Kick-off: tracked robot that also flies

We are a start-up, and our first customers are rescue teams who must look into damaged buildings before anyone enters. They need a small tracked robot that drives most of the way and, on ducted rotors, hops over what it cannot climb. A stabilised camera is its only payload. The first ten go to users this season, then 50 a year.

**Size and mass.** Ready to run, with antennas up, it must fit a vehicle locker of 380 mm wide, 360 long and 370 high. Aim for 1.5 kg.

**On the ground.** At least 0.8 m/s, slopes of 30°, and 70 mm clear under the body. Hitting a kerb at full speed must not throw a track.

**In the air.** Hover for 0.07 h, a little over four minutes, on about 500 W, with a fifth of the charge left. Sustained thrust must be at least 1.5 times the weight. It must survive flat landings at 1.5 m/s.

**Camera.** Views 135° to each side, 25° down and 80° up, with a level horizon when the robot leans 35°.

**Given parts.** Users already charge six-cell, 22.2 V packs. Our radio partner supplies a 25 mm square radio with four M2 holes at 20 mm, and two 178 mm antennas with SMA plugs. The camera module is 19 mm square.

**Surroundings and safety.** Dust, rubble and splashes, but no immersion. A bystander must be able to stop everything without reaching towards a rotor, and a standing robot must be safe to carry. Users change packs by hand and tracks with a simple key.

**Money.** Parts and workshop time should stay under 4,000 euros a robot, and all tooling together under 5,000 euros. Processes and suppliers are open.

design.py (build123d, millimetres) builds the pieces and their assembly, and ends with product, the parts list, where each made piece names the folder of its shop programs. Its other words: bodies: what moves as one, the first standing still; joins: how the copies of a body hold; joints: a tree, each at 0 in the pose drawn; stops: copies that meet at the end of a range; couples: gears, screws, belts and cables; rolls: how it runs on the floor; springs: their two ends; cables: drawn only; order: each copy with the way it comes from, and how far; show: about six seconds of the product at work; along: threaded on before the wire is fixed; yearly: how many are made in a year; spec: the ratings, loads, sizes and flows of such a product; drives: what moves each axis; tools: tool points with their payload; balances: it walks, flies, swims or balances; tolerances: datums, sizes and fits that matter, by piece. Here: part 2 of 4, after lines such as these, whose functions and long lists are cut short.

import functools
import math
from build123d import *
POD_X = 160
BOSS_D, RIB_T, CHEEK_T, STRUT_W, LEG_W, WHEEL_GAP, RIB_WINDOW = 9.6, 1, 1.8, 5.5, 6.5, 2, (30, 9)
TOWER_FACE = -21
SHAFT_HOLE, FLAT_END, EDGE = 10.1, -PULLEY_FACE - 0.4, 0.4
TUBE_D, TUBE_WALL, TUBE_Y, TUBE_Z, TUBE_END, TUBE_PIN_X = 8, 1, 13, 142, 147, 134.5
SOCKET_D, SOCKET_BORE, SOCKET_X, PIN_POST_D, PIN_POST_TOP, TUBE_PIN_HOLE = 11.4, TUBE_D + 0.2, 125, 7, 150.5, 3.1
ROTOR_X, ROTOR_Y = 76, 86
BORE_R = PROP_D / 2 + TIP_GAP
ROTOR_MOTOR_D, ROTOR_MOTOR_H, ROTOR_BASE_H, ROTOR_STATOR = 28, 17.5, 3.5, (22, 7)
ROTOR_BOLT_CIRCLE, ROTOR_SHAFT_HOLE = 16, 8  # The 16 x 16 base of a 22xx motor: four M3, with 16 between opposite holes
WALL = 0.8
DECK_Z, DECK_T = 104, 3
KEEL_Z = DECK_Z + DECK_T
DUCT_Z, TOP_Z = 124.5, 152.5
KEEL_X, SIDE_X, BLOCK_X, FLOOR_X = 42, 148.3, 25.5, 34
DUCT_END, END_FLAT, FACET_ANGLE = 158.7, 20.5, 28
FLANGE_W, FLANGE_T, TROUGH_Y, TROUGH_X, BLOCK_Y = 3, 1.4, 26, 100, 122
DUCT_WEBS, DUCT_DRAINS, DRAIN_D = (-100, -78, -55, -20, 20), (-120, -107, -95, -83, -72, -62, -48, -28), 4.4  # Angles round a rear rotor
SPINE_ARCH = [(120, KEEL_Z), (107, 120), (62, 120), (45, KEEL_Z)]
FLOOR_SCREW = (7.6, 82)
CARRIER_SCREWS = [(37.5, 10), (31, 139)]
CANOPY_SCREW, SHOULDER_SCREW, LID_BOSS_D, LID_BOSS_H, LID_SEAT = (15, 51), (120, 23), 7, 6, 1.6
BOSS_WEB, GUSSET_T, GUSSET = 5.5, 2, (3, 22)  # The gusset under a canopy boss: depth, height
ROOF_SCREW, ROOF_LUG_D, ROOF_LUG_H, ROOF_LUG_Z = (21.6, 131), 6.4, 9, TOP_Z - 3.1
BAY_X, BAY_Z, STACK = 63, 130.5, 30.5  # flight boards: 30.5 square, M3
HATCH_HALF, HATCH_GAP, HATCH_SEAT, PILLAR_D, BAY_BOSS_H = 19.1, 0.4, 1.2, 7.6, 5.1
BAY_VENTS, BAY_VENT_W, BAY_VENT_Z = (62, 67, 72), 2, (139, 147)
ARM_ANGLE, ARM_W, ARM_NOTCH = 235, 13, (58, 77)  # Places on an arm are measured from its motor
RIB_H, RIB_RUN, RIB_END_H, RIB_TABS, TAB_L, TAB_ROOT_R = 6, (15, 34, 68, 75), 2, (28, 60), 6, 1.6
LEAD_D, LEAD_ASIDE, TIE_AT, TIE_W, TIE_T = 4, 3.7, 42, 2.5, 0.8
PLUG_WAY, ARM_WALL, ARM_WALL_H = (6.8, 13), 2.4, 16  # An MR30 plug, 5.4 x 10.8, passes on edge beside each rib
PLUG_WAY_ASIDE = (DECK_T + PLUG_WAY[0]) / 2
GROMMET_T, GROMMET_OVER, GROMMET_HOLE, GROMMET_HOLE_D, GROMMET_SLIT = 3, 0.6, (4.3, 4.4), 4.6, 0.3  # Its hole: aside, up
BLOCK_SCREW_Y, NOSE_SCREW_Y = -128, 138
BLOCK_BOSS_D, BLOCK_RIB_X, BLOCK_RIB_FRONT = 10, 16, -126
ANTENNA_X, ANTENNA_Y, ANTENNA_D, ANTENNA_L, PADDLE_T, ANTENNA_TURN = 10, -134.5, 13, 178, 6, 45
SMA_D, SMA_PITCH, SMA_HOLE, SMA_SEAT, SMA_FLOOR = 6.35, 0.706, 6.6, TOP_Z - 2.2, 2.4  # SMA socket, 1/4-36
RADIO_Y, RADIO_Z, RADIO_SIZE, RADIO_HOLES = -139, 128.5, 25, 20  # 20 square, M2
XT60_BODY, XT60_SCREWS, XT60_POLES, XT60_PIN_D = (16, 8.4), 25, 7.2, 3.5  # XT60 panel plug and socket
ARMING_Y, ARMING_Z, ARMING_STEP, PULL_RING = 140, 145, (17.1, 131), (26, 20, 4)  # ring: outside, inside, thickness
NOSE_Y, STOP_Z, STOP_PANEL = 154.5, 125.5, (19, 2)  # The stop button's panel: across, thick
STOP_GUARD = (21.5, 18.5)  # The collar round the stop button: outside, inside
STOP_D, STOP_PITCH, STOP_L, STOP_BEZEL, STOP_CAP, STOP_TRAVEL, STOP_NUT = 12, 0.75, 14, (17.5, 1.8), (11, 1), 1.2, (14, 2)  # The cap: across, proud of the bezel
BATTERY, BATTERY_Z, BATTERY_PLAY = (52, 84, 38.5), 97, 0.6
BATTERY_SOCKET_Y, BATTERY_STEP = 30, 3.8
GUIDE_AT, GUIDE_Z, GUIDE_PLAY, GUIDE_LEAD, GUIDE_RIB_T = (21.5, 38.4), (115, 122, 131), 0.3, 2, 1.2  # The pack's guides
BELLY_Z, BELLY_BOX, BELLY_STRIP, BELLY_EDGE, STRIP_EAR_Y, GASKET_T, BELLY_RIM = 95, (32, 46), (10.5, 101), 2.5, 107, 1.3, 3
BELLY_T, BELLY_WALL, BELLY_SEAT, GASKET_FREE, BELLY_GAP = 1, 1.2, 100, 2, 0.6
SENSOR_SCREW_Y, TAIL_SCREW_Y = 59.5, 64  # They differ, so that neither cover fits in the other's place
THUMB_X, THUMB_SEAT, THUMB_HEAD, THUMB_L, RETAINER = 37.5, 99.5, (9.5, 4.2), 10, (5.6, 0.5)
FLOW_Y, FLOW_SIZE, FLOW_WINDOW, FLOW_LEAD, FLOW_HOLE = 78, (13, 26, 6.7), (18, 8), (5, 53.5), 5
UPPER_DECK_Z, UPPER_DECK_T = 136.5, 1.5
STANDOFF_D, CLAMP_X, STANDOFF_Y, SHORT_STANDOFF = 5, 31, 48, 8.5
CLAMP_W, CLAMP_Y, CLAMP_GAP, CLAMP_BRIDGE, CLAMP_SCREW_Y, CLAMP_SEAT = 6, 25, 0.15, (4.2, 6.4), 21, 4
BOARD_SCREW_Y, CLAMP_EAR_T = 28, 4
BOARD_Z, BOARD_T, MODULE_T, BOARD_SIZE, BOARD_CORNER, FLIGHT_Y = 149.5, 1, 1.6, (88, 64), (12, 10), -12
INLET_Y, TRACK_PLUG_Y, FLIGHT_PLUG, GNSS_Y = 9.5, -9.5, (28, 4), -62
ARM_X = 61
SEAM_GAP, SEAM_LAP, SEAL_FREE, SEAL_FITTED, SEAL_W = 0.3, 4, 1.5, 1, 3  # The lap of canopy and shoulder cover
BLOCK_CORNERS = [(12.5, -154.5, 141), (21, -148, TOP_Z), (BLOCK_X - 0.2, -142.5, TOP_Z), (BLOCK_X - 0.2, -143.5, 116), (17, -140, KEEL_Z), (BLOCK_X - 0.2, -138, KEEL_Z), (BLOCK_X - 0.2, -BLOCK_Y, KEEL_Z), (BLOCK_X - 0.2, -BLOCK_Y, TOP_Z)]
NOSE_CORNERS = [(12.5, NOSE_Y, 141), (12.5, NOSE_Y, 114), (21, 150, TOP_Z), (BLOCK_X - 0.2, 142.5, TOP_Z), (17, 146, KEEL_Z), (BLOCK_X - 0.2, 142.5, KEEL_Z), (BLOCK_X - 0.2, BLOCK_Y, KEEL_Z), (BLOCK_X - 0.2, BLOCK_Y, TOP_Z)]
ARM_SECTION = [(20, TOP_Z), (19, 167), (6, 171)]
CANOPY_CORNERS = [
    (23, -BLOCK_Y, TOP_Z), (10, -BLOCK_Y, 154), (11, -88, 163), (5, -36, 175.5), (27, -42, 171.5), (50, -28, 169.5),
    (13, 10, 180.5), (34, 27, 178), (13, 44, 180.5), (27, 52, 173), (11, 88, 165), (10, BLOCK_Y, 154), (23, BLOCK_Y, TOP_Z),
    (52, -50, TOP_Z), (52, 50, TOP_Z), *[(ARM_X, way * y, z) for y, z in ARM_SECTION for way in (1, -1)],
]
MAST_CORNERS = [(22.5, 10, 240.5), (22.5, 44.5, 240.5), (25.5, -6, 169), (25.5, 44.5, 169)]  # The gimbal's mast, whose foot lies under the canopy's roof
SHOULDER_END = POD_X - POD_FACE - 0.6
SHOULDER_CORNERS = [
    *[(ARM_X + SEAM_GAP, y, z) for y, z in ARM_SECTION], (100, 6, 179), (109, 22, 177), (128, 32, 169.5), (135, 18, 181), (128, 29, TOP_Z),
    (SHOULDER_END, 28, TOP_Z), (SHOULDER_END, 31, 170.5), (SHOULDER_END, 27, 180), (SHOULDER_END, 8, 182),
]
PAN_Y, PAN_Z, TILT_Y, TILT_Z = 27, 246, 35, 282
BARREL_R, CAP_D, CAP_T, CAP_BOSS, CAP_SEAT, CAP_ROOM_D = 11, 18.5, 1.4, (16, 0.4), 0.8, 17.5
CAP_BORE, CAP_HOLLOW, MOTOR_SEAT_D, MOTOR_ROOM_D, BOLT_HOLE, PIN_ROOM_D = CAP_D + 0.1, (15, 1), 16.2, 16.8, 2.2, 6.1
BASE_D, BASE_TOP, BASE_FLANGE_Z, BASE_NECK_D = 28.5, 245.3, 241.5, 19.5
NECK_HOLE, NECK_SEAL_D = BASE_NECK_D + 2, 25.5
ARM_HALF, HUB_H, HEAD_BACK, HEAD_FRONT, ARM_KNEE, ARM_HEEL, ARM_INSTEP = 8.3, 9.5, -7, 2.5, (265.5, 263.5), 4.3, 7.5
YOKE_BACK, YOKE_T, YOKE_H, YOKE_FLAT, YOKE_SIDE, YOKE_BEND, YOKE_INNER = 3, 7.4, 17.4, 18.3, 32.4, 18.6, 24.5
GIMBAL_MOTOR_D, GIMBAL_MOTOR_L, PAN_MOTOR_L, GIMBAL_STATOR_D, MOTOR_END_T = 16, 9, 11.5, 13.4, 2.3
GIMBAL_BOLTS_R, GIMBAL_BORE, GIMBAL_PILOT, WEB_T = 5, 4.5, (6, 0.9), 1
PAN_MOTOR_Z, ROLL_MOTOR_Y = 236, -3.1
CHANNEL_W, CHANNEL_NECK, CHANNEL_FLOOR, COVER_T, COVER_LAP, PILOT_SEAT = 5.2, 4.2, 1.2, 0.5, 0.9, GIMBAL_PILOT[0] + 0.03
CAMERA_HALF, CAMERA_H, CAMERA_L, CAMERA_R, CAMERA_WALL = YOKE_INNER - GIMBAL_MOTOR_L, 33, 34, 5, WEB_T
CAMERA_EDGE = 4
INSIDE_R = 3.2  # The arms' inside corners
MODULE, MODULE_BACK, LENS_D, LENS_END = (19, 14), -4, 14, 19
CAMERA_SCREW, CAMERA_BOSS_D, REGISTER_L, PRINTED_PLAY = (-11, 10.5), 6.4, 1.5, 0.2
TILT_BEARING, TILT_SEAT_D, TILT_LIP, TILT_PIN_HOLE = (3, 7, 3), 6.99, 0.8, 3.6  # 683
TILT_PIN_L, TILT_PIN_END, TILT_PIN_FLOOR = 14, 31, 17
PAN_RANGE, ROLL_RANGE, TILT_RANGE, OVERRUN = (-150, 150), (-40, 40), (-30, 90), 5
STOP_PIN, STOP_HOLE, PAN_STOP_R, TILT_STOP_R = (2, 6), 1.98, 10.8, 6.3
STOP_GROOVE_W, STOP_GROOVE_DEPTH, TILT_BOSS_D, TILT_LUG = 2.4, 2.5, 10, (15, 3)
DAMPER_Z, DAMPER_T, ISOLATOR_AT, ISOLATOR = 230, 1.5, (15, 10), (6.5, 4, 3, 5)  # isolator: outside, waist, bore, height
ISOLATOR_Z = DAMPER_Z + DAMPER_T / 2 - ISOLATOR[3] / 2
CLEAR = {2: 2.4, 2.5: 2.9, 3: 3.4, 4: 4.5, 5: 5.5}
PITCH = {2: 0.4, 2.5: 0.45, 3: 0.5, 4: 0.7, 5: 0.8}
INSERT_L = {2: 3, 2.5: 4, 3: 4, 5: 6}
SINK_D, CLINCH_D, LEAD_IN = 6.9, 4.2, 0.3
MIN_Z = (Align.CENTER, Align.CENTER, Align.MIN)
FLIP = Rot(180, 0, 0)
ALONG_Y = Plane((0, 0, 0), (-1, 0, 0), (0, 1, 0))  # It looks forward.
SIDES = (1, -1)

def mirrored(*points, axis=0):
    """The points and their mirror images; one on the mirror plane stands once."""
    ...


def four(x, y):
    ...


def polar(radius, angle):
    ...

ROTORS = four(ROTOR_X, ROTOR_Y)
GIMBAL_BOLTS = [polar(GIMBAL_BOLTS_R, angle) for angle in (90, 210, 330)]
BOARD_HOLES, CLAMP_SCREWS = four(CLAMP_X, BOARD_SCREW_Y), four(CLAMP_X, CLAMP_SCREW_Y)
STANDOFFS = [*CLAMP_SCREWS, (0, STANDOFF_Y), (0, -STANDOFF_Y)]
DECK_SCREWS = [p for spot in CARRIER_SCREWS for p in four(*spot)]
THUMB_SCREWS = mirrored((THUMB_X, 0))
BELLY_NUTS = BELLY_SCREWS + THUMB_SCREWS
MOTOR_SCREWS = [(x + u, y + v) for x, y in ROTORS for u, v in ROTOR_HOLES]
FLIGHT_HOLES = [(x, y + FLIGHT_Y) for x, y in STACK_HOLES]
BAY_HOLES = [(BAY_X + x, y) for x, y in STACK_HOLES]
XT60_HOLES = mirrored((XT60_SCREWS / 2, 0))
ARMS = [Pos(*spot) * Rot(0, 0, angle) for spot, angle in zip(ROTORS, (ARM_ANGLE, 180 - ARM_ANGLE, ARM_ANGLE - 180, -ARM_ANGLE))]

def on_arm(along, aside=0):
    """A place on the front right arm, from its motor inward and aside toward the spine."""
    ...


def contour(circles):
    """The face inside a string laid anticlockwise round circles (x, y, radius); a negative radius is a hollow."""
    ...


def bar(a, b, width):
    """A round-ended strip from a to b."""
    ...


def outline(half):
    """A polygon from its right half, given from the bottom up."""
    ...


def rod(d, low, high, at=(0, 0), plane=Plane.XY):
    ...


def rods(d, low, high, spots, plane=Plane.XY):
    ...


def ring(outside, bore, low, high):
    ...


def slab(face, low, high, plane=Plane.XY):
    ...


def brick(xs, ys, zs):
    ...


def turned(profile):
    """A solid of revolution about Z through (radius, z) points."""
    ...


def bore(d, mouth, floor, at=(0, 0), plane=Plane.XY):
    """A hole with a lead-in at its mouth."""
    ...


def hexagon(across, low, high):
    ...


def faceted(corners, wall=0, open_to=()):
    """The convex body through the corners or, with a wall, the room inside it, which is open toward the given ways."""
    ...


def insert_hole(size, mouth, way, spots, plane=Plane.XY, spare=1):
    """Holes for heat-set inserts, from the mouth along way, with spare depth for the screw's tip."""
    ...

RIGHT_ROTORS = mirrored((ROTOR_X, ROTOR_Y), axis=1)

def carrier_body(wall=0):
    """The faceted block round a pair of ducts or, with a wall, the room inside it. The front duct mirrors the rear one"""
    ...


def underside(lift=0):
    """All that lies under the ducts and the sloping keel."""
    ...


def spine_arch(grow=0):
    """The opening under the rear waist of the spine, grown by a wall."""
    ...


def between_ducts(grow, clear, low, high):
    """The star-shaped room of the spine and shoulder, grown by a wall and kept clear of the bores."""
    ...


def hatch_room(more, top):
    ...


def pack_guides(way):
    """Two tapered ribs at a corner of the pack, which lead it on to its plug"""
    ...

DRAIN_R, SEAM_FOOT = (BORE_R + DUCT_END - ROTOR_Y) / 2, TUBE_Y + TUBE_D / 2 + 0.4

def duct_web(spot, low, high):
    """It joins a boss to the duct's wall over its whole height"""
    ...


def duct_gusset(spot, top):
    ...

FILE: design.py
def make_duct_carrier():
    """Two ducts and one wall of the spine. The other side is the same piece, turned round."""
    bay_top, rim_x = BAY_Z + MODULE_T, BAY_X - HATCH_HALF - HATCH_GAP
    feet, floor_bosses = mirrored(*CARRIER_SCREWS, axis=1), mirrored(FLOOR_SCREW, axis=1)
    lids, floor_top = mirrored(CANOPY_SCREW, SHOULDER_SCREW, axis=1), SPINE_ARCH[1][1] + WALL
    lugs, lid_foot = mirrored(ROOF_SCREW, axis=1), TOP_Z - LID_BOSS_H
    with BuildPart() as channel:
        add(carrier_body(WALL))
        add([between_ducts(WALL, 0, KEEL_Z, TOP_Z), *rods(2 * (BORE_R + WALL), KEEL_Z, TOP_Z, RIGHT_ROTORS)], mode=Mode.SUBTRACT)
        # Webs between the two walls, and a floor that makes a box of each duct's free end
        for way in SIDES:
            for angle in DUCT_WEBS:
                u, v = polar(BORE_R + 35, angle)
                add(slab(bar((ROTOR_X, -way * ROTOR_Y), (ROTOR_X + u, way * (v - ROTOR_Y)), 0.9), KEEL_Z, TOP_Z), mode=Mode.SUBTRACT)
            with BuildPart(mode=Mode.PRIVATE) as floor:
                add(underside(WALL))
                add(brick((0, POD_X), (way * (ROTOR_Y - polar(BORE_R + WALL, DUCT_WEBS[-2])[1]), way * POD_X), (BELLY_Z, TOP_Z)), mode=Mode.INTERSECT)
                add(rods(DRAIN_D, BELLY_Z, TOP_Z, [(ROTOR_X + u, way * (ROTOR_Y - v)) for u, v in (polar(DRAIN_R, angle) for angle in DUCT_DRAINS)]), mode=Mode.SUBTRACT)
            add(floor.part, mode=Mode.SUBTRACT)
    with BuildPart() as room:
        add([between_ducts(0, WALL, KEEL_Z, TOP_Z - FLANGE_T), between_ducts(0, FLANGE_W, DUCT_Z, TOP_Z)])
        add(between_ducts(0, WALL, DUCT_Z, TOP_Z).cut(brick((-2, POD_X), (0.5 - BLOCK_Y, BLOCK_Y - 0.5), (KEEL_Z, TOP_Z))))
        add(underside(WALL).intersect(brick((FLOOR_X, POD_X + TOWER_FACE - 0.4), (-ROTOR_Y, ROTOR_Y), (BELLY_Z, TOP_Z))), mode=Mode.SUBTRACT)
    with BuildPart() as carrier:
        add(carrier_body())
        add([channel.part, room.part], mode=Mode.SUBTRACT)
        # Bosses for the deck, spine floors, bay board and covers
        add(rods(7.5, KEEL_Z, KEEL_Z + 7, feet) + rods(6.5, floor_top, floor_top + 6, floor_bosses))
        add(rods(6.6, bay_top, bay_top + BAY_BOSS_H, BAY_HOLES) + rods(LID_BOSS_D, lid_foot, TOP_Z, lids))
        add([duct_web(spot, floor_top, floor_top + 6) for spot in floor_bosses])
        add([part for spot in lids[:2] for part in (duct_web(spot, lid_foot, TOP_Z), duct_gusset(spot, lid_foot))])
        add([brick((x - BOSS_WEB / 2, x + BOSS_WEB / 2), (y, math.copysign(TROUGH_Y + WALL / 2, y)), (lid_foot, TOP_Z)) for x, y in lids[2:]])
        # A lug at each end holds the roof of the antenna block or the nose
        add([slab(bar((x, y), (BLOCK_X, y), ROOF_LUG_D), ROOF_LUG_Z - ROOF_LUG_H, ROOF_LUG_Z).split(Plane.YZ.offset(BLOCK_X + WALL), Keep.BOTTOM) for x, y in lugs])
        add([slab(bar((x, y), ((2 * x + ROTOR_X) / 3, math.copysign(ROTOR_Y / 2, y)), 2), bay_top, bay_top + BAY_BOSS_H) for x, y in BAY_HOLES])
        # A rim across the keel ties the inner feet to both ducts, whose walls are thicker where the arms bear on them
        add([brick((rim_x - 1.2, rim_x), (-40, 40), (KEEL_Z, KEEL_Z + 7)), *[brick((x, rim_x), (y - 0.8, y + 0.8), (KEEL_Z, KEEL_Z + 7)) for x, y in feet[:2]]])
        add([rod(2 * (BORE_R + ARM_WALL), KEEL_Z, KEEL_Z + ARM_WALL_H, (x, y)).intersect(brick((BLOCK_X + 1, rim_x + 3), (0, y / 2), (KEEL_Z, TOP_Z))).solid() for x, y in RIGHT_ROTORS])
        for way in SIDES:
            x, y = CARRIER_SCREWS[1]
            add(slab(bar((x - 3, way * (y + 4.5)), (x + 3, way * (y - 4.5)), 1.6), KEEL_Z, KEEL_Z + 7))
            add(brick((BLOCK_X + 0.5, x), (way * (y - 1), way * (y + 1)), (KEEL_Z, KEEL_Z + 7)))
            # The pack's guides, and a sill under the covers' lap
            add([*pack_guides(way), brick((ARM_X - SEAM_LAP - 1, ARM_X + 3), (way * SEAM_FOOT, way * TROUGH_Y), (TOP_Z - FLANGE_T, TOP_Z))])
            add(Rot(0, 0, 90 - 90 * way) * spine_arch(WALL), mode=Mode.SUBTRACT)
        add([underside(), *rods(2 * BORE_R, KEEL_Z, TOP_Z, RIGHT_ROTORS)], mode=Mode.SUBTRACT)
        add(insert_hole(3, KEEL_Z, 1, feet, spare=2) + insert_hole(2.5, floor_top, 1, floor_bosses) + insert_hole(2.5, TOP_Z, -1, lids) + insert_hole(2.5, ROOF_LUG_Z, -1, lugs), mode=Mode.SUBTRACT)
        add(rods(4, bay_top, TUBE_Z, BAY_HOLES) + rods(CLEAR[3], KEEL_Z, TUBE_Z, mirrored((TUBE_PIN_X, TUBE_Y), axis=1)), mode=Mode.SUBTRACT)
        add(rod(7.6, KEEL_Z, KEEL_Z + 3, THUMB_SCREWS[0]), mode=Mode.SUBTRACT)
        # The bay's opening, slots by which the rotors draw air over its board, and notches for each arm's rib and for its motor's plug
        add([hatch_room(HATCH_GAP, BAY_Z), *[brick((x - BAY_VENT_W / 2, x + BAY_VENT_W / 2), (-ROTOR_Y / 2, ROTOR_Y / 2), BAY_VENT_Z) for x in BAY_VENTS]], mode=Mode.SUBTRACT)
        for arm, way in zip(ARMS[::3], SIDES):
            add(arm * brick(ARM_NOTCH, (way * (DECK_T + 1) / 2, -way * PLUG_WAY_ASIDE), (KEEL_Z, KEEL_Z + RIB_H + 0.5)), mode=Mode.SUBTRACT)
            add(arm * Pos(0, -way * PLUG_WAY_ASIDE) * brick(ARM_NOTCH, (-PLUG_WAY[0] / 2, PLUG_WAY[0] / 2), (KEEL_Z, KEEL_Z + PLUG_WAY[1])), mode=Mode.SUBTRACT)
    return carrier.part


def grommet_outline():
    wide, high = (size + 2 * GROMMET_OVER for size in PLUG_WAY)
    with BuildSketch() as sketch:
        with Locations((PLUG_WAY_ASIDE, PLUG_WAY[1] / 2)):
            Rectangle(wide, high)
        with Locations(GROMMET_HOLE):
            Circle(GROMMET_HOLE_D / 2, mode=Mode.SUBTRACT)
            Rectangle(GROMMET_SLIT, high, align=(Align.CENTER, Align.MAX), mode=Mode.SUBTRACT)
    return sketch.face()


def make_lead_grommet():
    """Slit foam, which is opened round a motor's lead and pushed into the notch once the plug has passed. The notch squeezes it shut"""
    with BuildPart() as grommet:
        extrude(grommet_outline(), amount=GROMMET_T)
    return grommet.part


def make_bay_hatch():
    """It is flush with the keel. Its four screws hold it and the bay's board, which both come out downward"""
    with BuildPart() as hatch:
        add(underside(WALL).intersect(hatch_room(0, BAY_Z)))
        add(rods(PILLAR_D, KEEL_Z, BAY_Z, BAY_HOLES))
        add([underside(), *rods(6, KEEL_Z, BAY_Z - HATCH_SEAT, BAY_HOLES), *rods(CLEAR[3], KEEL_Z, BAY_Z, BAY_HOLES)], mode=Mode.SUBTRACT)
    return hatch.part


def make_spine_floor():
    """It closes the arch under a waist of the spine and ties the two duct carriers together."""
    conduit = (-FLOW_LEAD[0], -FLOW_LEAD[1])
    with BuildPart() as floor:
        add(spine_arch(WALL))
        add([spine_arch(), *rods(2 * BORE_R, KEEL_Z, TOP_Z, ROTORS)], mode=Mode.SUBTRACT)
        add(brick((-FLOOR_X + 7, FLOOR_X - 7), (-BLOCK_Y, -BATTERY[1] / 2 - 1), (KEEL_Z, TOP_Z)), mode=Mode.INTERSECT)
        add(rods(CLEAR[2.5], KEEL_Z, TOP_Z, mirrored((FLOOR_SCREW[0], -FLOOR_SCREW[1]))) + [rod(STANDOFF_D + 0.6, KEEL_Z, TOP_Z, (0, -STANDOFF_Y))], mode=Mode.SUBTRACT)
        # A conduit takes the flow sensor's lead down to the deck
        add(rod(FLOW_HOLE + 2 * WALL, KEEL_Z, TOP_Z, conduit).intersect(spine_arch(WALL / 2)).solid())
        add(rod(FLOW_HOLE, KEEL_Z, TOP_Z, conduit), mode=Mode.SUBTRACT)
        add([brick((x - 1, x + 1), (-117, -109.5), (KEEL_Z, TOP_Z)) for x in range(-8, 9, 4)], mode=Mode.SUBTRACT)  # Air inlets
    return floor.part


def duct_walls():
    return rods(2 * (BORE_R + WALL + 0.3), KEEL_Z, TOP_Z, ROTORS)


def end_block(corners, way, screw_y):
    """The faceted end of the spine between the ducts, open toward the middle. One screw holds its floor, and two its roof."""
    corners, screws, clear = mirrored(*corners), mirrored((ROOF_SCREW[0], way * ROOF_SCREW[1])), ROOF_LUG_D / 2 + 0.3
    with BuildPart() as block:
        add(faceted(corners))
        add(faceted(corners, WALL, [(0, -way, 0)]), mode=Mode.SUBTRACT)
        add([rod(BLOCK_BOSS_D, KEEL_Z, KEEL_Z + 8, (0, screw_y)), brick((-1, 1), (screw_y, way * POD_X), (KEEL_Z, KEEL_Z + 8)).intersect(faceted(corners, WALL / 2)).solid()])
        add(insert_hole(5, KEEL_Z, 1, [(0, screw_y)]), mode=Mode.SUBTRACT)
        # Pads on the carriers' lugs, which pass through notches in the side walls
        add([brick((math.copysign(ROOF_SCREW[0] - clear, x), math.copysign(BLOCK_X - WALL / 2, x)), (y - way * clear, y + way * (clear + 2)), (ROOF_LUG_Z, TOP_Z)) for x, y in screws])
        add([brick((x, 2 * x), (0, y + way * clear), (ROOF_LUG_Z - ROOF_LUG_H - 0.3, ROOF_LUG_Z)) for x, y in screws] + duct_walls(), mode=Mode.SUBTRACT)
    return block.part


def roof_screw_holes(way):
    screws = mirrored((ROOF_SCREW[0], way * ROOF_SCREW[1]))
    return rods(5.4, ROOF_LUG_Z + LID_SEAT, TOP_Z, screws) + rods(CLEAR[2.5], ROOF_LUG_Z, TOP_Z, screws)


ANTENNAS = mirrored((ANTENNA_X, ANTENNA_Y))
RADIO_SCREWS = [(x, RADIO_Z + z) for x, z in four(RADIO_HOLES / 2, RADIO_HOLES / 2)]


def make_antenna_block():
    with BuildPart() as block:
        add(end_block(BLOCK_CORNERS, -1, BLOCK_SCREW_Y))
        # A thicker roof with seats for the antenna sockets, and posts for the radio
        add(brick((-BLOCK_X, BLOCK_X), (-POD_X, -BLOCK_Y - 3), (TOP_Z - 2, TOP_Z)).intersect(faceted(mirrored(*BLOCK_CORNERS), WALL / 2)).solid())
        add(rods(15, SMA_SEAT - SMA_FLOOR, TOP_Z, ANTENNAS))
        add([post.intersect(faceted(mirrored(*BLOCK_CORNERS), WALL / 2)).solid() for post in rods(5.5, -RADIO_Y, POD_X, RADIO_SCREWS, Plane.XZ)])
        # Two ribs of full height take the antennas' leverage to the deck, and a beam between them to the screw
        ribs = [brick((x - RIB_T / 2, x + RIB_T / 2), (-POD_X, BLOCK_RIB_FRONT), (KEEL_Z, TOP_Z)) for x, _ in mirrored((BLOCK_RIB_X, 0))]
        ribs += [brick((-BLOCK_RIB_X, BLOCK_RIB_X), (BLOCK_SCREW_Y - 1, BLOCK_SCREW_Y + 1), (KEEL_Z, KEEL_Z + 8)).cut(rod(BLOCK_BOSS_D - 1, KEEL_Z, TOP_Z, (0, BLOCK_SCREW_Y)))]
        add([solid for rib in ribs for solid in rib.intersect(faceted(mirrored(*BLOCK_CORNERS), WALL / 2)).solids()])
        add(duct_walls() + roof_screw_holes(-1) + rods(12.6, SMA_SEAT, TOP_Z, ANTENNAS) + rods(SMA_HOLE, TOP_Z - 5, TOP_Z, ANTENNAS), mode=Mode.SUBTRACT)
        add(rods(3, -RADIO_Y, 3.3 - RADIO_Y, RADIO_SCREWS, Plane.XZ), mode=Mode.SUBTRACT)
    return block.part


def make_nose():
    """The arming plug stands in a step that drains to the front. The stop button is in the front face, where the ducts' walls keep a hand from the rotors"""
    screws, (half, back) = [(x, ARMING_Y) for x, _ in XT60_HOLES], ARMING_STEP
    with BuildPart() as nose:
        add(end_block(NOSE_CORNERS, 1, NOSE_SCREW_Y))
        add(brick((-half - WALL, half + WALL), (back - WALL, POD_X), (ARMING_Z - 1.6, TOP_Z)).intersect(faceted(mirrored(*NOSE_CORNERS), WALL / 2)).solid())
        add(rods(6.5, ARMING_Z - 5, ARMING_Z, screws) + [rod(STOP_PANEL[0], NOSE_Y - STOP_PANEL[1], NOSE_Y, (0, STOP_Z), ALONG_Y)])
        add([rod(STOP_D + 0.3, NOSE_Y - STOP_PANEL[1], NOSE_Y, (0, STOP_Z), ALONG_Y), *roof_screw_holes(1)], mode=Mode.SUBTRACT)
        # A collar reaches as far forward as the ducts, so that a finger presses the button and a post in the way does not
        add(Pos(0, 0, STOP_Z) * ALONG_Y.location * ring(*STOP_GUARD, NOSE_Y, DUCT_END))
        add([brick((-half, half), (back, POD_X), (ARMING_Z, TOP_Z)), *insert_hole(2.5, ARMING_Z, -1, screws)], mode=Mode.SUBTRACT)
        with Locations((0, ARMING_Y, ARMING_Z)):
            Box(XT60_BODY[0] + 0.6, XT60_BODY[1] + 0.6, 6, mode=Mode.SUBTRACT)
    return nose.part


def bore_facets(more):
    """Sixteen-sided prisms round the four bores, which trim the covers."""
    corner = (BORE_R + more) / math.cos(math.pi / 16)
    plan = Face(Wire.make_polygon([polar(corner, 22.5 * (k + 0.5)) for k in range(16)]))
    return [slab(Pos(*spot) * plan, DUCT_Z, TILT_Z) for spot in ROTORS]


LID_OPEN = [(0, 0, -1), (1, 0, 0), (-1, 0, 0)]


def lid(corners, screws):
    """A faceted cover that follows the ducts, with a well for each screw."""
    with BuildPart() as room:
        add(faceted(corners, WALL, LID_OPEN))
        add(bore_facets(WALL) + rods(7.2, TOP_Z, TILT_Z, screws), mode=Mode.SUBTRACT)
    with BuildPart() as cover:
        add(faceted(corners))
        add([*bore_facets(0), room.part], mode=Mode.SUBTRACT)
        add(rods(5.4, TOP_Z + LID_SEAT, TILT_Z, screws) + rods(CLEAR[2.5], TOP_Z, TILT_Z, screws), mode=Mode.SUBTRACT)
    return cover.part


ISOLATORS = four(*ISOLATOR_AT)
ISOLATOR_TOP = ISOLATOR_Z + ISOLATOR[3]


def seam(inset):
    """The roof's section at the lap, seen along X and moved inward."""
    with BuildSketch() as section:
        add(outline([(ARM_SECTION[0][0], TOP_Z - 10), *ARM_SECTION]))
        offset(amount=-inset, kind=Kind.INTERSECTION)
        split(bisect_by=Plane.XZ.offset(-TOP_Z), keep=Keep.BOTTOM)
    return section.face()


def seam_band(outer, inner):
    with BuildSketch() as band:
        add(seam(outer))
        add(seam(inner), mode=Mode.SUBTRACT)
    return band.face()


def roof_seal_outline():
    return seam_band(WALL + SEAL_FITTED - SEAL_FREE, WALL + SEAL_FITTED)


def make_roof_seal():
    """Closed-cell foam on the shoulder cover's lip, squeezed by a third"""
    with BuildPart() as seal:
        extrude(roof_seal_outline(), amount=SEAL_W)
    return seal.part


def make_neck_seal():
    """Soft foam between the canopy and the gimbal's brim, squeezed by a third"""
    return ring(NECK_SEAL_D, NECK_HOLE, 0, SEAL_FREE)


def make_canopy():
    corners, mast, hangers = mirrored(*CANOPY_CORNERS), mirrored(*MAST_CORNERS), [(x, PAN_Y + y) for x, y in ISOLATORS]
    with BuildPart() as end:
        add(faceted(corners, WALL / 2, LID_OPEN))
        add(brick((ARM_X - SEAM_LAP, ARM_X), (-BLOCK_Y, BLOCK_Y), (TOP_Z, TILT_Z)), mode=Mode.INTERSECT)
        add(bore_facets(WALL / 2), mode=Mode.SUBTRACT)
    with BuildPart() as canopy:
        add(lid(corners, four(*CANOPY_SCREW)))
        # A mast lets the camera look down over the tracks. Its walls reach under the roof and stiffen it
        add(faceted(mast))
        add(faceted(mast, WALL, [(0, 0, -1)]), mode=Mode.SUBTRACT)
        # Hangers for the gimbal's isolators
        add([post.intersect(faceted(mast, WALL / 2)).solid() for post in rods(6.5, ISOLATOR_TOP, TILT_Z, hangers)])
        add(insert_hole(2, ISOLATOR_TOP, 1, hangers) + [rod(NECK_HOLE, DAMPER_Z, TILT_Z, (0, PAN_Y))], mode=Mode.SUBTRACT)
        # A rim in each end bears on the seal, and holds the shoulder cover's lip down
        add([Rot(0, 0, 90 - 90 * way) * end.part for way in SIDES])
        add([slab(seam(WALL), way * (ARM_X - SEAM_LAP), way * POD_X, Plane.YZ) for way in SIDES], mode=Mode.SUBTRACT)
        # A vent on each side of the rear ridge
        add(brick((-20, 20), (-85, -71), (158.5, 162)), mode=Mode.SUBTRACT)
        # A rib under each ridge
        add([brick((-WALL / 2, WALL / 2), (way * 54, way * (BLOCK_Y - 4)), (TOP_Z + 0.5, TILT_Z)).intersect(faceted(corners, WALL / 2)).solid() for way in SIDES])
    return canopy.part


def make_shoulder_cover():
    corners = mirrored(*SHOULDER_CORNERS, axis=1)
    with BuildPart() as rim:  # It stiffens the free end
        add(faceted(corners))
        add([faceted(corners, 2.8, LID_OPEN), *bore_facets(0)], mode=Mode.SUBTRACT)
        split(bisect_by=Plane.YZ.offset(SHOULDER_END - 2))
    lip, root = WALL + SEAL_FITTED, ARM_X + SEAM_GAP
    with BuildPart() as cover:
        add([lid(corners, mirrored(SHOULDER_SCREW, axis=1)), rim.part])
        # A lip reaches under the canopy
        add([slab(seam_band(WALL / 2, lip + WALL), root, root + WALL, Plane.YZ), slab(seam_band(lip, lip + WALL), ARM_X - SEAM_LAP, root, Plane.YZ)])
    return cover.part


def deck_outline():
    """An X of four arms on a spine with a pad at each end."""
    hollow = lambda along, way, r: (*on_arm(along, way * (ARM_W / 2 + r)), -r)
    side = [hollow(64.5, -1, 10), hollow(19, -1, 6), (ROTOR_X, ROTOR_Y, ROTOR_MOTOR_D / 2 + 0.5), hollow(19, 1, 6), hollow(44.5, 1, 8), (20, 58, -8), (32, 103, -20), (*CARRIER_SCREWS[1], 5.5)]
    front = [*side, (0, NOSE_SCREW_Y, 8), *[(-x, y, r) for x, y, r in reversed(side)]]
    rear = [*side, (20, 146, -5), (-20, 146, -5), *[(-x, y, r) for x, y, r in reversed(side)]]
    return contour(front + [(-x, -y, r) for x, y, r in rear])


def battery_hatch():
    with BuildSketch() as hatch:
        RectangleRounded(BATTERY[0] + 2 * BATTERY_PLAY, BATTERY[1] + 2 * BATTERY_PLAY, 3.2)
    return hatch.face()


def rib_slots():
    with BuildSketch() as slots:
        with Locations(*[arm * Pos(along, 0) for arm in ARMS for along in RIB_TABS]):
            SlotCenterToCenter(TAB_L + 2 * TAB_ROOT_R + 0.1, DECK_T + 0.2)
    return slots.faces()

DECK_HOLES = {CLEAR[3]: MOTOR_SCREWS + DECK_SCREWS + STANDOFFS, CLINCH_D: BELLY_NUTS, FLOW_HOLE: [FLOW_LEAD], CLEAR[5]: [(0, BLOCK_SCREW_Y), (0, NOSE_SCREW_Y)], ROTOR_SHAFT_HOLE: ROTORS, 12: [(0, 122), *mirrored((16, 134))]}


def make_lower_deck():
    with BuildPart() as deck:
        with BuildSketch():
            add(deck_outline())
            add([battery_hatch(), *rib_slots()], mode=Mode.SUBTRACT)
            for d, spots in DECK_HOLES.items():
                with Locations(*spots):
                    Circle(d / 2, mode=Mode.SUBTRACT)
        extrude(amount=DECK_T)
        with Locations(*[Pos(x, y) * FLIP for x, y in DECK_SCREWS + STANDOFFS]):
            CounterSinkHole(CLEAR[3] / 2, SINK_D / 2, counter_sink_angle=90)
    return deck.part


def rib_outline():
    start, rise, fall, end = RIB_RUN
    with BuildSketch() as sketch:
        Polygon((start, 0), (end, 0), (end, RIB_END_H), (fall, RIB_H), (rise, RIB_H), (start, RIB_END_H), align=None)
        with Locations(*[(along, 0) for along in RIB_TABS]):
            Rectangle(TAB_L, DECK_T - 0.2, align=(Align.CENTER, Align.MAX))
        fillet([sketch.vertices().sort_by_distance((along + way * TAB_L / 2, 0))[0] for along in RIB_TABS for way in SIDES], TAB_ROOT_R)
    return sketch.face()


def make_arm_rib():
    """Bonded on edge into an arm, it keeps the blade tips off the duct at full thrust"""
    with BuildPart() as rib:
        extrude(rib_outline(), amount=DECK_T)
    return rib.part


def upper_deck_outline():
    side = [(CLAMP_X, -CLAMP_SCREW_Y, 4), (CLAMP_X, CLAMP_SCREW_Y, 4), (19, 34, 4), (14, 44, -5)]
    rear = [(6, GNSS_Y - 6, 3), (15, -43, -5), (19, -34, 4)]
    half = [*rear, *side]
    return contour([*half, (0, STANDOFF_Y, 5), *[(-x, y, r) for x, y, r in reversed(half)]])


SOCKET_NUTS = [(x, BATTERY_SOCKET_Y) for x, _ in XT60_HOLES]
UPPER_DECK_HOLES = {CLEAR[3]: STANDOFFS, CLINCH_D: SOCKET_NUTS}


def upper_deck_windows():
    with BuildSketch() as sketch:
        with Locations((0, BATTERY_SOCKET_Y)):
            RectangleRounded(XT60_BODY[0] + 1.5, XT60_BODY[1] + 1.5, 1.7)
        with Locations((0, -28)):
            RectangleRounded(32, 18, 4)
        with GridLocations(28, 1, 2, 1):
            RectangleRounded(23, 22, 4)
    return sketch.sketch


def make_upper_deck():
    """The roof of the battery bay"""
    with BuildPart() as deck:
        with BuildSketch():
            add(upper_deck_outline())
            add(upper_deck_windows(), mode=Mode.SUBTRACT)
            for d, spots in UPPER_DECK_HOLES.items():
                with Locations(*spots):
                    Circle(d / 2, mode=Mode.SUBTRACT)
        extrude(amount=UPPER_DECK_T)
    return deck.part


STANDOFF_L, STANDOFF_THREAD = UPPER_DECK_Z - KEEL_Z, 7.5


def standoff(length, size):
    with BuildPart() as post:
        Cylinder(STANDOFF_D / 2, length, align=MIN_Z)
        chamfer(post.edges().filter_by(GeomType.CIRCLE), LEAD_IN)
        Hole((size - PITCH[size]) / 2)
        add([rod(size, 0, STANDOFF_THREAD), rod(size, length - STANDOFF_THREAD, length)], mode=Mode.SUBTRACT)
    return post.part


def make_deck_standoff():
    return standoff(STANDOFF_L, 3)


def make_board_standoff():
    return standoff(SHORT_STANDOFF, 2)


def make_cross_tube():
    with BuildPart() as tube:
        with BuildSketch(Plane.YZ):
            Circle(TUBE_D / 2)
            Circle(TUBE_D / 2 - TUBE_WALL, mode=Mode.SUBTRACT)
        extrude(amount=TUBE_END, both=True)
        add(rods(TUBE_PIN_HOLE, -TUBE_D, TUBE_D, mirrored((TUBE_PIN_X, 0))), mode=Mode.SUBTRACT)
    return tube.part


CLAMP_LOW, CLAMP_TOP = CLAMP_GAP - TUBE_D / 2, BOARD_Z - TUBE_Z


def clamp_outline():
    """The tube clamp seen along the tubes, whose axes lie at height 0."""
    (under, over), ear, notch = CLAMP_BRIDGE, BOARD_SCREW_Y + CLAMP_W / 2, (CLAMP_Y, CLAMP_SEAT)
    side = [(CLAMP_Y, CLAMP_LOW), (ear, CLAMP_TOP - CLAMP_EAR_T), (ear, CLAMP_TOP), (CLAMP_Y, CLAMP_TOP), notch, (2 * CLAMP_SCREW_Y - CLAMP_Y, CLAMP_SEAT), (TUBE_Y + 2, over)]
    with BuildSketch() as sketch:
        add(outline([(TUBE_Y, under), (TUBE_Y, CLAMP_LOW), *side]))
        for x, _ in mirrored((TUBE_Y, 0)):
            add(bar((x, -TUBE_D), (x, 0), TUBE_D), mode=Mode.SUBTRACT)
    return sketch.face()


def make_tube_clamp():
    """Two screws draw its feet down to the upper deck, over two standoffs, and so pinch both cross tubes. The board lies on its ears"""
    with BuildPart() as clamp:
        extrude(clamp_outline(), amount=CLAMP_W / 2, both=True)
        add(rods(CLEAR[3], -TUBE_D, TUBE_D, mirrored((CLAMP_SCREW_Y, 0)), Plane.XZ) + rods(3, -TUBE_D, TUBE_D, mirrored((BOARD_SCREW_Y, 0)), Plane.XZ), mode=Mode.SUBTRACT)
    return clamp.part


BELLY_TOP, STRIP_START = DECK_Z - GASKET_T, BELLY_BOX[1] + BELLY_GAP
BOX_PLAN, STRIP_PLAN = (0, *BELLY_BOX), ((BELLY_STRIP[1] + STRIP_START) / 2, BELLY_STRIP[0], (BELLY_STRIP[1] - STRIP_START) / 2)


def belly_plan(plan, inset=0):
    """A plan is its middle along Y, its half width and its half length."""
    middle, half_x, half_y = plan
    return contour([(x, middle + y, 6 - inset) for x, y in four(half_x - 6, half_y - 6)])


def tray(plan):
    """A part of the belly, with a rim for its gasket."""
    with BuildPart() as room:
        add(slab(belly_plan(plan, BELLY_WALL), BELLY_Z + BELLY_T, BELLY_TOP - BELLY_WALL))
        chamfer(room.faces().sort_by(Axis.Z)[0].edges(), BELLY_EDGE - BELLY_T)
    with BuildPart() as shell:
        add(slab(belly_plan(plan), BELLY_Z, BELLY_TOP))
        chamfer(shell.faces().sort_by(Axis.Z)[0].edges(), BELLY_EDGE)
        add([room.part, slab(belly_plan(plan, BELLY_RIM), BELLY_Z + BELLY_T, BELLY_TOP)], mode=Mode.SUBTRACT)
    return shell.part


def flow_window():
    with BuildSketch() as window:
        SlotOverall(*FLOW_WINDOW, rotation=90)
    return window.face()


def make_belly_cover():
    """The battery door is bonded to its pack, which it draws off the plug. Turned round, the pack stands on the plug and the thumb screws don't reach."""
    wall, floor = BELLY_BOX[0] - BELLY_WALL, BELLY_Z + BELLY_T
    with BuildPart() as belly:
        add(tray(BOX_PLAN))
        # Ears, whose bosses set the gasket's squeeze, and ribs that seat and locate the pack
        for way in SIDES:
            add(slab(Face(Wire.make_polygon([(way * x, side * y) for side, run in ((1, 1), (-1, -1)) for x, y in ((wall, 9), (THUMB_X + 1.5, 4.3))[::run]])), THUMB_SEAT, BELLY_TOP))
            add(brick((-BATTERY[0] / 2, BATTERY[0] / 2), (way * 19, way * 25), (floor, BATTERY_Z)))
        add(rods(9.2, THUMB_SEAT, DECK_Z, THUMB_SCREWS))
        add([brick((x, math.copysign(wall + 0.2, x)), (y - 0.6, y + 0.6), (floor, BELLY_TOP - 1)) for along in (6, 28) for x, y in four(BATTERY[0] / 2 + GUIDE_PLAY, along)])
        add([brick((x - 0.6, x + 0.6), (y, math.copysign(BELLY_BOX[1] - 1, y)), (floor, BELLY_TOP - 1)) for x, y in four(17, BATTERY[1] / 2 + GUIDE_PLAY)])
        add(rods(RETAINER[0] + 0.5, BELLY_TOP - 1.5, DECK_Z, THUMB_SCREWS) + rods(CLEAR[3], BELLY_Z, DECK_Z, THUMB_SCREWS), mode=Mode.SUBTRACT)
    return belly.part


def strip_cover(screw_y):
    """The belly's narrow part, which stays on the deck."""
    well, ear = (0, screw_y), (0, STRIP_EAR_Y)
    with BuildPart() as cover:
        add(tray(STRIP_PLAN))
        add(slab(bar((0, BELLY_STRIP[1]), ear, 10), BELLY_SEAT, BELLY_TOP).cut(slab(belly_plan(STRIP_PLAN, BELLY_WALL / 2), BELLY_Z, DECK_Z)))
        # The tops of the screws' well and boss set the gasket's squeeze
        add([rod(8.6, BELLY_Z, DECK_Z, well), rod(7, BELLY_TOP, DECK_Z, ear)])
        add([rod(6.2, BELLY_Z, BELLY_SEAT, well), *rods(CLEAR[3], BELLY_Z, DECK_Z, [well, ear])], mode=Mode.SUBTRACT)
    return cover.part


def make_sensor_cover():
    with BuildPart() as cover:
        add(strip_cover(SENSOR_SCREW_Y))
        add(slab(Pos(0, FLOW_Y) * flow_window(), BELLY_Z, BELLY_Z + BELLY_T), mode=Mode.SUBTRACT)
    return cover.part


def make_tail_cover():
    return strip_cover(TAIL_SCREW_Y)


def gasket_outline(plan):
    with BuildSketch() as band:
        add(belly_plan(plan))
        add(belly_plan(plan, BELLY_RIM), mode=Mode.SUBTRACT)
    return band.face()


def gasket(plan):
    """Closed-cell foam against splashes, squeezed by a third"""
    with BuildPart() as foam:
        extrude(gasket_outline(plan), amount=GASKET_FREE)
    return foam.part


def make_belly_gasket():
    return gasket(BOX_PLAN)


def make_strip_gasket():
    return gasket(STRIP_PLAN)


def make_sensor_seal():
    """It closes the window round the flow sensor"""
    with BuildPart() as seal:
        with BuildSketch():
            RectangleRounded(FLOW_SIZE[0] + 1, FLOW_SIZE[1], 3)
            add(flow_window(), mode=Mode.SUBTRACT)
        extrude(amount=GASKET_FREE)
    return seal.part


PAD_SIZE, PAD_FREE, UPPER_PAD_Y = (44, 7, 2), 1.5, 14.5


def make_battery_pad():
    """Foam, squeezed by a third"""
    with BuildPart() as pad:
        with BuildSketch():
            RectangleRounded(*PAD_SIZE)
        extrude(amount=PAD_FREE)
    return pad.part


def board_outline():
    (w, h), (cut_x, cut_y) = BOARD_SIZE, BOARD_CORNER
    return [(w / 2 - cut_x, -h / 2), (w / 2, cut_y - h / 2), (w / 2, h / 2 - cut_y), (w / 2 - cut_x, h / 2)]


def make_ground_control_board():
    """Fuses, 12 V and 5 V converters, microcontroller and the two track bridges, under a conformal coat"""
    with BuildPart() as board:
        with BuildSketch():
            add(outline(board_outline()))
            for d, spots in ((3.2, BOARD_HOLES), (BOLT_HOLE, FLIGHT_HOLES)):
                with Locations(*spots):
                    Circle(d / 2, mode=Mode.SUBTRACT)
        extrude(amount=BOARD_T)
    return board.part


# ---------------------------------------------------------------- Gimbal

def cap_room(face, way, floor, at=(0, 0), plane=Plane.XY):
    """The seat of a motor cap in a face, and the room under it for screw heads and leads."""
    return [rod(CAP_BORE, face, face + way * CAP_SEAT, at, plane), rod(CAP_ROOM_D, face, floor, at, plane)]


def motor_holes(low, high, at=(0, 0), plane=Plane.XY, seat=PILOT_SEAT):
    """Three M2 clearance holes, and between them the seat of the motor's hollow pilot."""
    return rods(BOLT_HOLE, low, high, [(at[0] + x, at[1] + y) for x, y in GIMBAL_BOLTS], plane) + [rod(seat, low, high, at, plane)]


def make_motor_cap():
    """A ring round a raised middle. Like the channel covers, it is glued on once the leads are threaded."""
    with BuildPart() as cap:
        Cylinder(CAP_D / 2, CAP_T, align=MIN_Z)
        chamfer(cap.edges().sort_by(Axis.Z)[0], LEAD_IN)
        add(rod(CAP_BOSS[0], CAP_T, CAP_T + CAP_BOSS[1]))
        add(rod(CAP_HOLLOW[0], 0, CAP_HOLLOW[1]), mode=Mode.SUBTRACT)
    return cap.part


BASE_FOOT, BASE_CUP_R, BASE_BORE = DAMPER_Z + DAMPER_T, MOTOR_ROOM_D / 2, GIMBAL_PILOT[0] + 0.1
BASE_PROFILE = [(BASE_BORE / 2, BASE_FOOT), (BASE_NECK_D / 2, BASE_FOOT), (BASE_NECK_D / 2, BASE_FLANGE_Z), (BASE_D / 2, BASE_FLANGE_Z), (BASE_D / 2, BASE_TOP - 0.3), (BASE_D / 2 - 0.3, BASE_TOP), (BASE_CUP_R + LEAD_IN, BASE_TOP), (BASE_CUP_R, BASE_TOP - LEAD_IN), (BASE_CUP_R, PAN_MOTOR_Z), (BASE_BORE / 2, PAN_MOTOR_Z)]


def stop_groove():
    """The pan arm's pin runs in it, so that the leads can't be wound up while the motor is off"""
    low, high = PAN_RANGE[0] - OVERRUN, PAN_RANGE[1] + OVERRUN
    with BuildSketch() as groove:
        with BuildLine() as sweep:
            CenterArc((0, 0), PAN_STOP_R, low - 90, high - low)
        SlotArc(sweep.edge(), STOP_GROOVE_W)
    return groove.face()


def make_gimbal_base():
    """A cup for the pan motor, whose brim covers the gap in the canopy. Its floor lets the screws enter the motor by 2, short of the windings."""
    top = BASE_TOP - BASE_FOOT
    with BuildPart() as base:
        add(turned([(r, z - BASE_FOOT) for r, z in BASE_PROFILE]))
        add([*rods(BOLT_HOLE, 0, PAN_MOTOR_Z - BASE_FOOT, GIMBAL_BOLTS), slab(stop_groove(), top - STOP_GROOVE_DEPTH, top)], mode=Mode.SUBTRACT)
    return base.part


def damper_outline():
    x, y = ISOLATOR_AT
    return contour([(x, y, 4.5), (0, y + 9, -9.5), (-x, y, 4.5), (-x - 3, 0, -4), (-x, -y, 4.5), (0, -y - 9, -9.5), (x, -y, 4.5), (x + 3, 0, -4)])


DAMPER_HOLES = {BOLT_HOLE: GIMBAL_BOLTS, GIMBAL_BORE + 1: [(0, 0)], ISOLATOR[1]: ISOLATORS}


def make_damping_plate():
    """It hangs in four isolators"""
    with BuildPart() as plate:
        with BuildSketch():
            add(damper_outline())
            for d, spots in DAMPER_HOLES.items():
                with Locations(*spots):
                    Circle(d / 2, mode=Mode.SUBTRACT)
        extrude(amount=DAMPER_T)
    return plate.part


# The pan arm's origin lies on the pan axis, under its hub.
ROLL_AT = (0, TILT_Z - PAN_Z)
PAN_POCKET = PAN_MOTOR_Z + PAN_MOTOR_L - PAN_Z
ROLL_SEAT, ARM_FLANK = ROLL_MOTOR_Y - PAN_Y, math.sqrt(BARREL_R**2 - ARM_HALF**2)
ARM_PROFILE = [(y - PAN_Y, z - PAN_Z) for y, z in [
    (ARM_HEEL, PAN_Z), (PAN_Y, PAN_Z), (PAN_Y, PAN_Z + HUB_H), (ARM_INSTEP, PAN_Z + HUB_H), (HEAD_FRONT, ARM_KNEE[1]), (HEAD_FRONT, TILT_Z), (HEAD_BACK, TILT_Z), (HEAD_BACK, ARM_KNEE[0])]]
ARM_CHANNEL = [(y - PAN_Y, z - PAN_Z) for y, z in [(-2.5, 269), (-2.5, 265), (5.7, 251.2), (16.9, 251.2)]]
ARM_NECK = [ARM_CHANNEL[0], (-3.9 - PAN_Y, 272.3 - PAN_Z)]


def channel(points, width=CHANNEL_W):
    with BuildSketch() as sketch:
        add([bar(a, b, width) for a, b in zip(points, points[1:])])
    return sketch.face()


def arm_channel(lap=0):
    """It narrows where it opens into the room under the roll motor's cap."""
    with BuildSketch() as sketch:
        add([channel(ARM_CHANNEL, CHANNEL_W + 2 * lap), channel(ARM_NECK, CHANNEL_NECK + 2 * lap)])
    return sketch.face()


def arm_profile():
    with BuildSketch() as sketch:
        Polygon(*ARM_PROFILE, align=None)
        fillet([sketch.vertices().sort_by_distance(corner)[0] for corner in ARM_PROFILE[3:5]], INSIDE_R)
    return sketch.face()


def make_pan_arm():
    back, front = HEAD_BACK - PAN_Y, HEAD_FRONT - PAN_Y
    with BuildPart() as arm:
        with BuildSketch(Plane.YZ):
            add(arm_profile())
        extrude(amount=ARM_HALF, both=True)
        add([rod(2 * BARREL_R, 0, HUB_H), rod(2 * BARREL_R, back, front, ROLL_AT, ALONG_Y)])
        add(cap_room(HUB_H, -1, PAN_POCKET + WEB_T) + cap_room(back, 1, ROLL_SEAT - WEB_T, ROLL_AT, ALONG_Y), mode=Mode.SUBTRACT)
        # Motor pockets, the stop pin's hole and the channel for the leads
        add([bore(MOTOR_SEAT_D, 0, PAN_POCKET), rod(STOP_HOLE, 0, HUB_H / 2, (0, -PAN_STOP_R)), bore(MOTOR_ROOM_D, front, ROLL_SEAT, ROLL_AT, ALONG_Y)], mode=Mode.SUBTRACT)
        add(motor_holes(0, HUB_H) + motor_holes(back, front, ROLL_AT, ALONG_Y), mode=Mode.SUBTRACT)
        add(slab(arm_channel(), -BARREL_R, ARM_HALF - CHANNEL_FLOOR, Plane.YZ), mode=Mode.SUBTRACT)
    return arm.part


def arm_cover_outline():
    with BuildSketch() as sketch:
        add(arm_channel(COVER_LAP))
        with Locations((-ARM_FLANK, ROLL_AT[1] - ARM_FLANK)):
            Rectangle(2 * PAN_Y, 2 * PAN_Y, align=(Align.MAX, Align.MAX), mode=Mode.INTERSECT)
    return sketch.face()


def make_pan_arm_cover():
    with BuildPart() as cover:
        extrude(arm_cover_outline(), amount=COVER_T)
    return cover.part


# The yoke's and the camera's origin lies where the roll and tilt axes cross.
YOKE_REAR = YOKE_BACK - TILT_Y
YOKE_FRONT = YOKE_REAR + YOKE_T
ROLL_FACE = ROLL_MOTOR_Y + GIMBAL_MOTOR_L - TILT_Y
YOKE_HALF = [(YOKE_FLAT, YOKE_REAR), (YOKE_SIDE, YOKE_BEND - TILT_Y), (YOKE_SIDE, 0), (YOKE_INNER, 0), (YOKE_INNER, YOKE_BEND + 3 - TILT_Y), (YOKE_FLAT - 3.3, YOKE_FRONT)]
YOKE_CHANNEL = [(11.7, YOKE_REAR + YOKE_T / 2), (YOKE_FLAT - 1.6, YOKE_REAR + YOKE_T / 2), (YOKE_SIDE - 4, YOKE_BEND + 1.5 - TILT_Y), (YOKE_SIDE - 4, -10.4)]
YOKE_SLOT = [(0, 0), (1 - YOKE_CHANNEL[0][0], 0)]
HEAD_POCKET_D, TILT_SEAT = 14.6, YOKE_INNER + TILT_LIP


def yoke_profile():
    with BuildSketch() as sketch:
        add(outline(YOKE_HALF))
        fillet([sketch.vertices().sort_by_distance(corner)[0] for corner in mirrored(*YOKE_HALF[4:])], INSIDE_R)
    return sketch.face()


def make_yoke():
    with BuildPart() as yoke:
        extrude(yoke_profile(), amount=YOKE_H / 2, both=True)
        add([rod(2 * BARREL_R, way * YOKE_INNER, way * YOKE_SIDE, plane=Plane.YZ) for way in SIDES])
        add(cap_room(YOKE_SIDE, -1, YOKE_INNER + WEB_T, plane=Plane.YZ) + cap_room(-YOKE_SIDE, 1, -TILT_SEAT - TILT_BEARING[2], plane=Plane.YZ), mode=Mode.SUBTRACT)
        # Motor seats, the bearing's seat, the stop pin's hole and the channels for the leads
        add([rod(MOTOR_SEAT_D, YOKE_REAR, ROLL_FACE, plane=ALONG_Y), rod(HEAD_POCKET_D, ROLL_FACE + WEB_T, YOKE_FRONT, plane=ALONG_Y)], mode=Mode.SUBTRACT)
        add(slab(channel(YOKE_SLOT), ROLL_FACE + WEB_T, YOKE_FRONT, ALONG_Y), mode=Mode.SUBTRACT)
        add(motor_holes(YOKE_REAR, YOKE_FRONT, plane=ALONG_Y) + motor_holes(YOKE_INNER, YOKE_SIDE, plane=Plane.YZ), mode=Mode.SUBTRACT)
        add([bore(TILT_SEAT_D, -TILT_SEAT - TILT_BEARING[2], -TILT_SEAT, plane=Plane.YZ), rod(PIN_ROOM_D, -YOKE_INNER, -YOKE_SIDE, plane=Plane.YZ)], mode=Mode.SUBTRACT)
        add(rod(STOP_HOLE, -YOKE_INNER, -YOKE_SIDE, (0, -TILT_STOP_R), Plane.YZ), mode=Mode.SUBTRACT)
        for way in SIDES:
            add(slab(channel([(way * x, y) for x, y in YOKE_CHANNEL]), CHANNEL_FLOOR - YOKE_H / 2, YOKE_H / 2), mode=Mode.SUBTRACT)
    return yoke.part


def yoke_cover_outline():
    return channel(YOKE_CHANNEL, CHANNEL_W + 2 * COVER_LAP)


def make_yoke_cover():
    with BuildPart() as cover:
        extrude(yoke_cover_outline(), amount=COVER_T)
    return cover.part


CAMERA_SCREWS, TILT_BOSS = mirrored(CAMERA_SCREW, axis=1), YOKE_INNER - GIMBAL_PILOT[1] - 0.3


def camera_case(wall=0):
    with BuildPart() as case:
        with BuildSketch(Plane.XZ):
            RectangleRounded(2 * (CAMERA_HALF - wall), CAMERA_H - 2 * wall, CAMERA_R - wall)
        extrude(amount=CAMERA_L / 2 - wall, both=True)
        fillet([edge for face in case.faces().filter_by(Axis.Y) for edge in face.edges()], CAMERA_EDGE - wall)
    return case.part


def tilt_lug():
    """The sector whose ends meet the yoke's stop pin just past each end of the tilt"""
    spare = OVERRUN + math.degrees(math.asin(STOP_PIN[0] / 2 / TILT_STOP_R))
    with BuildSketch() as lug:
        Circle(TILT_LUG[0] / 2)
        Polygon((0, 0), *[polar(TILT_LUG[0], angle - 90) for angle in (-TILT_RANGE[1] - spare, -sum(TILT_RANGE) / 2, spare - TILT_RANGE[0])], align=None, mode=Mode.SUBTRACT)
    return lug.face()


def camera_shell(way):
    """One half of the camera's case: the module is bedded in silicone on its ribs, and two screws draw the halves together on their registers."""
    (size, length), inner = MODULE, CAMERA_HALF - CAMERA_WALL
    with BuildPart() as shell:
        add(camera_case())
        add(camera_case(CAMERA_WALL), mode=Mode.SUBTRACT)
        # Ribs and screw bosses
        for y in (MODULE_BACK, MODULE_BACK + length):
            add([brick((-CAMERA_HALF, CAMERA_HALF), (y - 1.3, y + 1.3), (z, 3 * z)).intersect(camera_case(CAMERA_WALL / 2)).solid() for z in (7.5, -7.5)])
        add(rods(CAMERA_BOSS_D, -inner - 0.2, inner + 0.2, CAMERA_SCREWS, Plane.YZ))
        add([brick((-size / 2 - 0.1, size / 2 + 0.1), (MODULE_BACK - 0.1, MODULE_BACK + length + 0.1), (-size / 2 - 0.1, size / 2 + 0.1)), rod(LENS_D + 0.2, 0, CAMERA_L, plane=ALONG_Y)], mode=Mode.SUBTRACT)
        split(bisect_by=Plane.YZ, keep=Keep.TOP if way > 0 else Keep.BOTTOM)
        if way > 0:
            add(motor_holes(inner, CAMERA_HALF, plane=Plane.YZ, seat=GIMBAL_PILOT[0] + PRINTED_PLAY) + insert_hole(2, 0, 1, CAMERA_SCREWS, Plane.YZ), mode=Mode.SUBTRACT)
        else:
            add([rod(TILT_BOSS_D, -inner, -TILT_BOSS, plane=Plane.YZ), slab(tilt_lug(), -TILT_BOSS, TILT_LUG[1] - TILT_BOSS, Plane.YZ)])
            # A round register locates the halves, and a slotted one clocks them
            (upper, (y, z)), register = CAMERA_SCREWS, CAMERA_BOSS_D + PRINTED_PLAY
            slot = [(y, z + end * PRINTED_PLAY) for end in SIDES]
            add([rod(register + 2 * WALL, -REGISTER_L, REGISTER_L, upper, Plane.YZ), slab(bar(*slot, register + 2 * WALL), -REGISTER_L, REGISTER_L, Plane.YZ)])
            add([bore(register, REGISTER_L, 0, upper, Plane.YZ), slab(bar(*slot, register), 0, REGISTER_L, Plane.YZ)], mode=Mode.SUBTRACT)
            # The tilt pin slides through its bearing into a wide hole, and is bonded there in line with the motor
            add([bore(TILT_PIN_HOLE, -TILT_BOSS, -TILT_PIN_FLOOR, plane=Plane.YZ), *rods(CLEAR[2], -CAMERA_HALF, 0, CAMERA_SCREWS, Plane.YZ), *rods(4.4, -CAMERA_HALF, -3, CAMERA_SCREWS, Plane.YZ)], mode=Mode.SUBTRACT)
    return shell.part


def make_right_camera_shell():
    return camera_shell(1)


def make_left_camera_shell():
    return camera_shell(-1)


# ---------------------------------------------------------------- Bought parts

HEADS = {  # Standard: {thread: (head diameter, head height, key)}
    "ISO7380": {2.5: (4.7, 1.4, 1.5), 3: (5.7, 1.65, 2), 5: (9.5, 2.75, 3)},
    "ISO4762": {3: (5.5, 3, 2.5), 4: (7, 4, 3), 5: (8.5, 5, 4)},
    "ISO7045": {2: (4, 1.6, 1.3)},
    "ISO10642": {3: (6.7, 1.86, 2)},
}


@functools.cache
def make_screw(name):
    standard, size = name.split(" M")
    d, length = map(float, size.split("x"))
    across, high, key = HEADS[standard][d]
    r, top = across / 2, 0 if standard == "ISO10642" else high
    head = {
        "ISO7380": [(d / 2, 0), (r, 0), (r, 0.15 * high), (0.9 * r, 0.4 * high), (0.7 * r, 0.75 * high), (0.42 * r, high)],
        "ISO4762": [(d / 2, 0), (r, 0), (r, 0.9 * high), (0.9 * r, high)],
        "ISO7045": [(d / 2, 0), (r, 0), (r, 0.45 * high), (0.6 * r, high)],
        "ISO10642": [(d / 2, -high), (r, 0)],
    }[standard]
    with BuildPart() as screw:
        add(turned([(0, -length), (0.38 * d, -length), (d / 2, 0.12 * d - length), *head, (0, top)]))
        add(hexagon(key, top - 0.6 * high, top), mode=Mode.SUBTRACT)
    return screw.part


def make_insert(size):
    return ring(size + 1, size, -INSERT_L[size], 0)


def make_bearing_rings(bore, outside, width):
    split_d = bore + 0.32 * (outside - bore)
    return ring(split_d, bore, 0, width), ring(outside, split_d + 0.3, 0, width)


def make_press_nut(size):
    with BuildPart() as nut:
        add([rod(6.3, 0, 1.5), rod(CLINCH_D, -0.9, 0)])
        Hole(size / 2)
    return nut.part


def make_lock_nut():
    with BuildPart() as nut:
        add([hexagon(8, 0, 4.7), turned([(0, 4.7), (3.75, 4.7), (3.2, 6.2), (0, 6.2)])])
        Hole(2.5)
    return nut.part


def plain_nut(d, across, high):
    with BuildPart() as nut:
        add(hexagon(across, 0, high))
        Hole(d / 2)
    return nut.part


def make_pin(d, length):
    with BuildPart() as pin:
        Cylinder(d / 2, length, align=MIN_Z)
        chamfer(pin.edges().filter_by(GeomType.CIRCLE), d / 10)
    return pin.part


def make_shoulder_screw():
    """Its shoulder seats on the insert, so that it is tight without crushing the isolator."""
    _, _, d, length = ISOLATOR
    with BuildPart() as screw:
        add([rod(5, 0, 2), rod(d, -length, 0), rod(2, -length - INSERT_L[2], 0)])
        add(hexagon(2, 0.8, 2), mode=Mode.SUBTRACT)
    return screw.part


def make_thumb_screw():
    """Its knurled head has a slot for a coin; a push-on washer keeps it in the door."""
    d, high = THUMB_HEAD
    with BuildPart() as screw:
        Cylinder(d / 2, high, align=MIN_Z)
        chamfer(screw.edges().sort_by(Axis.Z)[-1], EDGE)
        add(rod(3, -THUMB_L, 0))
        add(brick((-d, d), (-0.8, 0.8), (high - 1.2, high)), mode=Mode.SUBTRACT)
    return screw.part


def make_cable_tie():
    """Drawn tight round an arm, its rib and the motor's lead."""
    with BuildPart() as tie:
        with BuildSketch(Plane.YZ):
            bundle = add(outline([(ARM_W / 2, -DECK_T), (ARM_W / 2, 0), (LEAD_ASIDE + LEAD_D / 2, 0.85 * LEAD_D), (DECK_T / 2, RIB_H)]), mode=Mode.PRIVATE)
            add(offset(bundle, TIE_T, mode=Mode.PRIVATE))
            add(bundle, mode=Mode.SUBTRACT)
        extrude(amount=TIE_W / 2, both=True)
        add(brick((-2, 2), (ARM_W / 2, ARM_W / 2 + 3), (-DECK_T, 1)))
    return tie.part
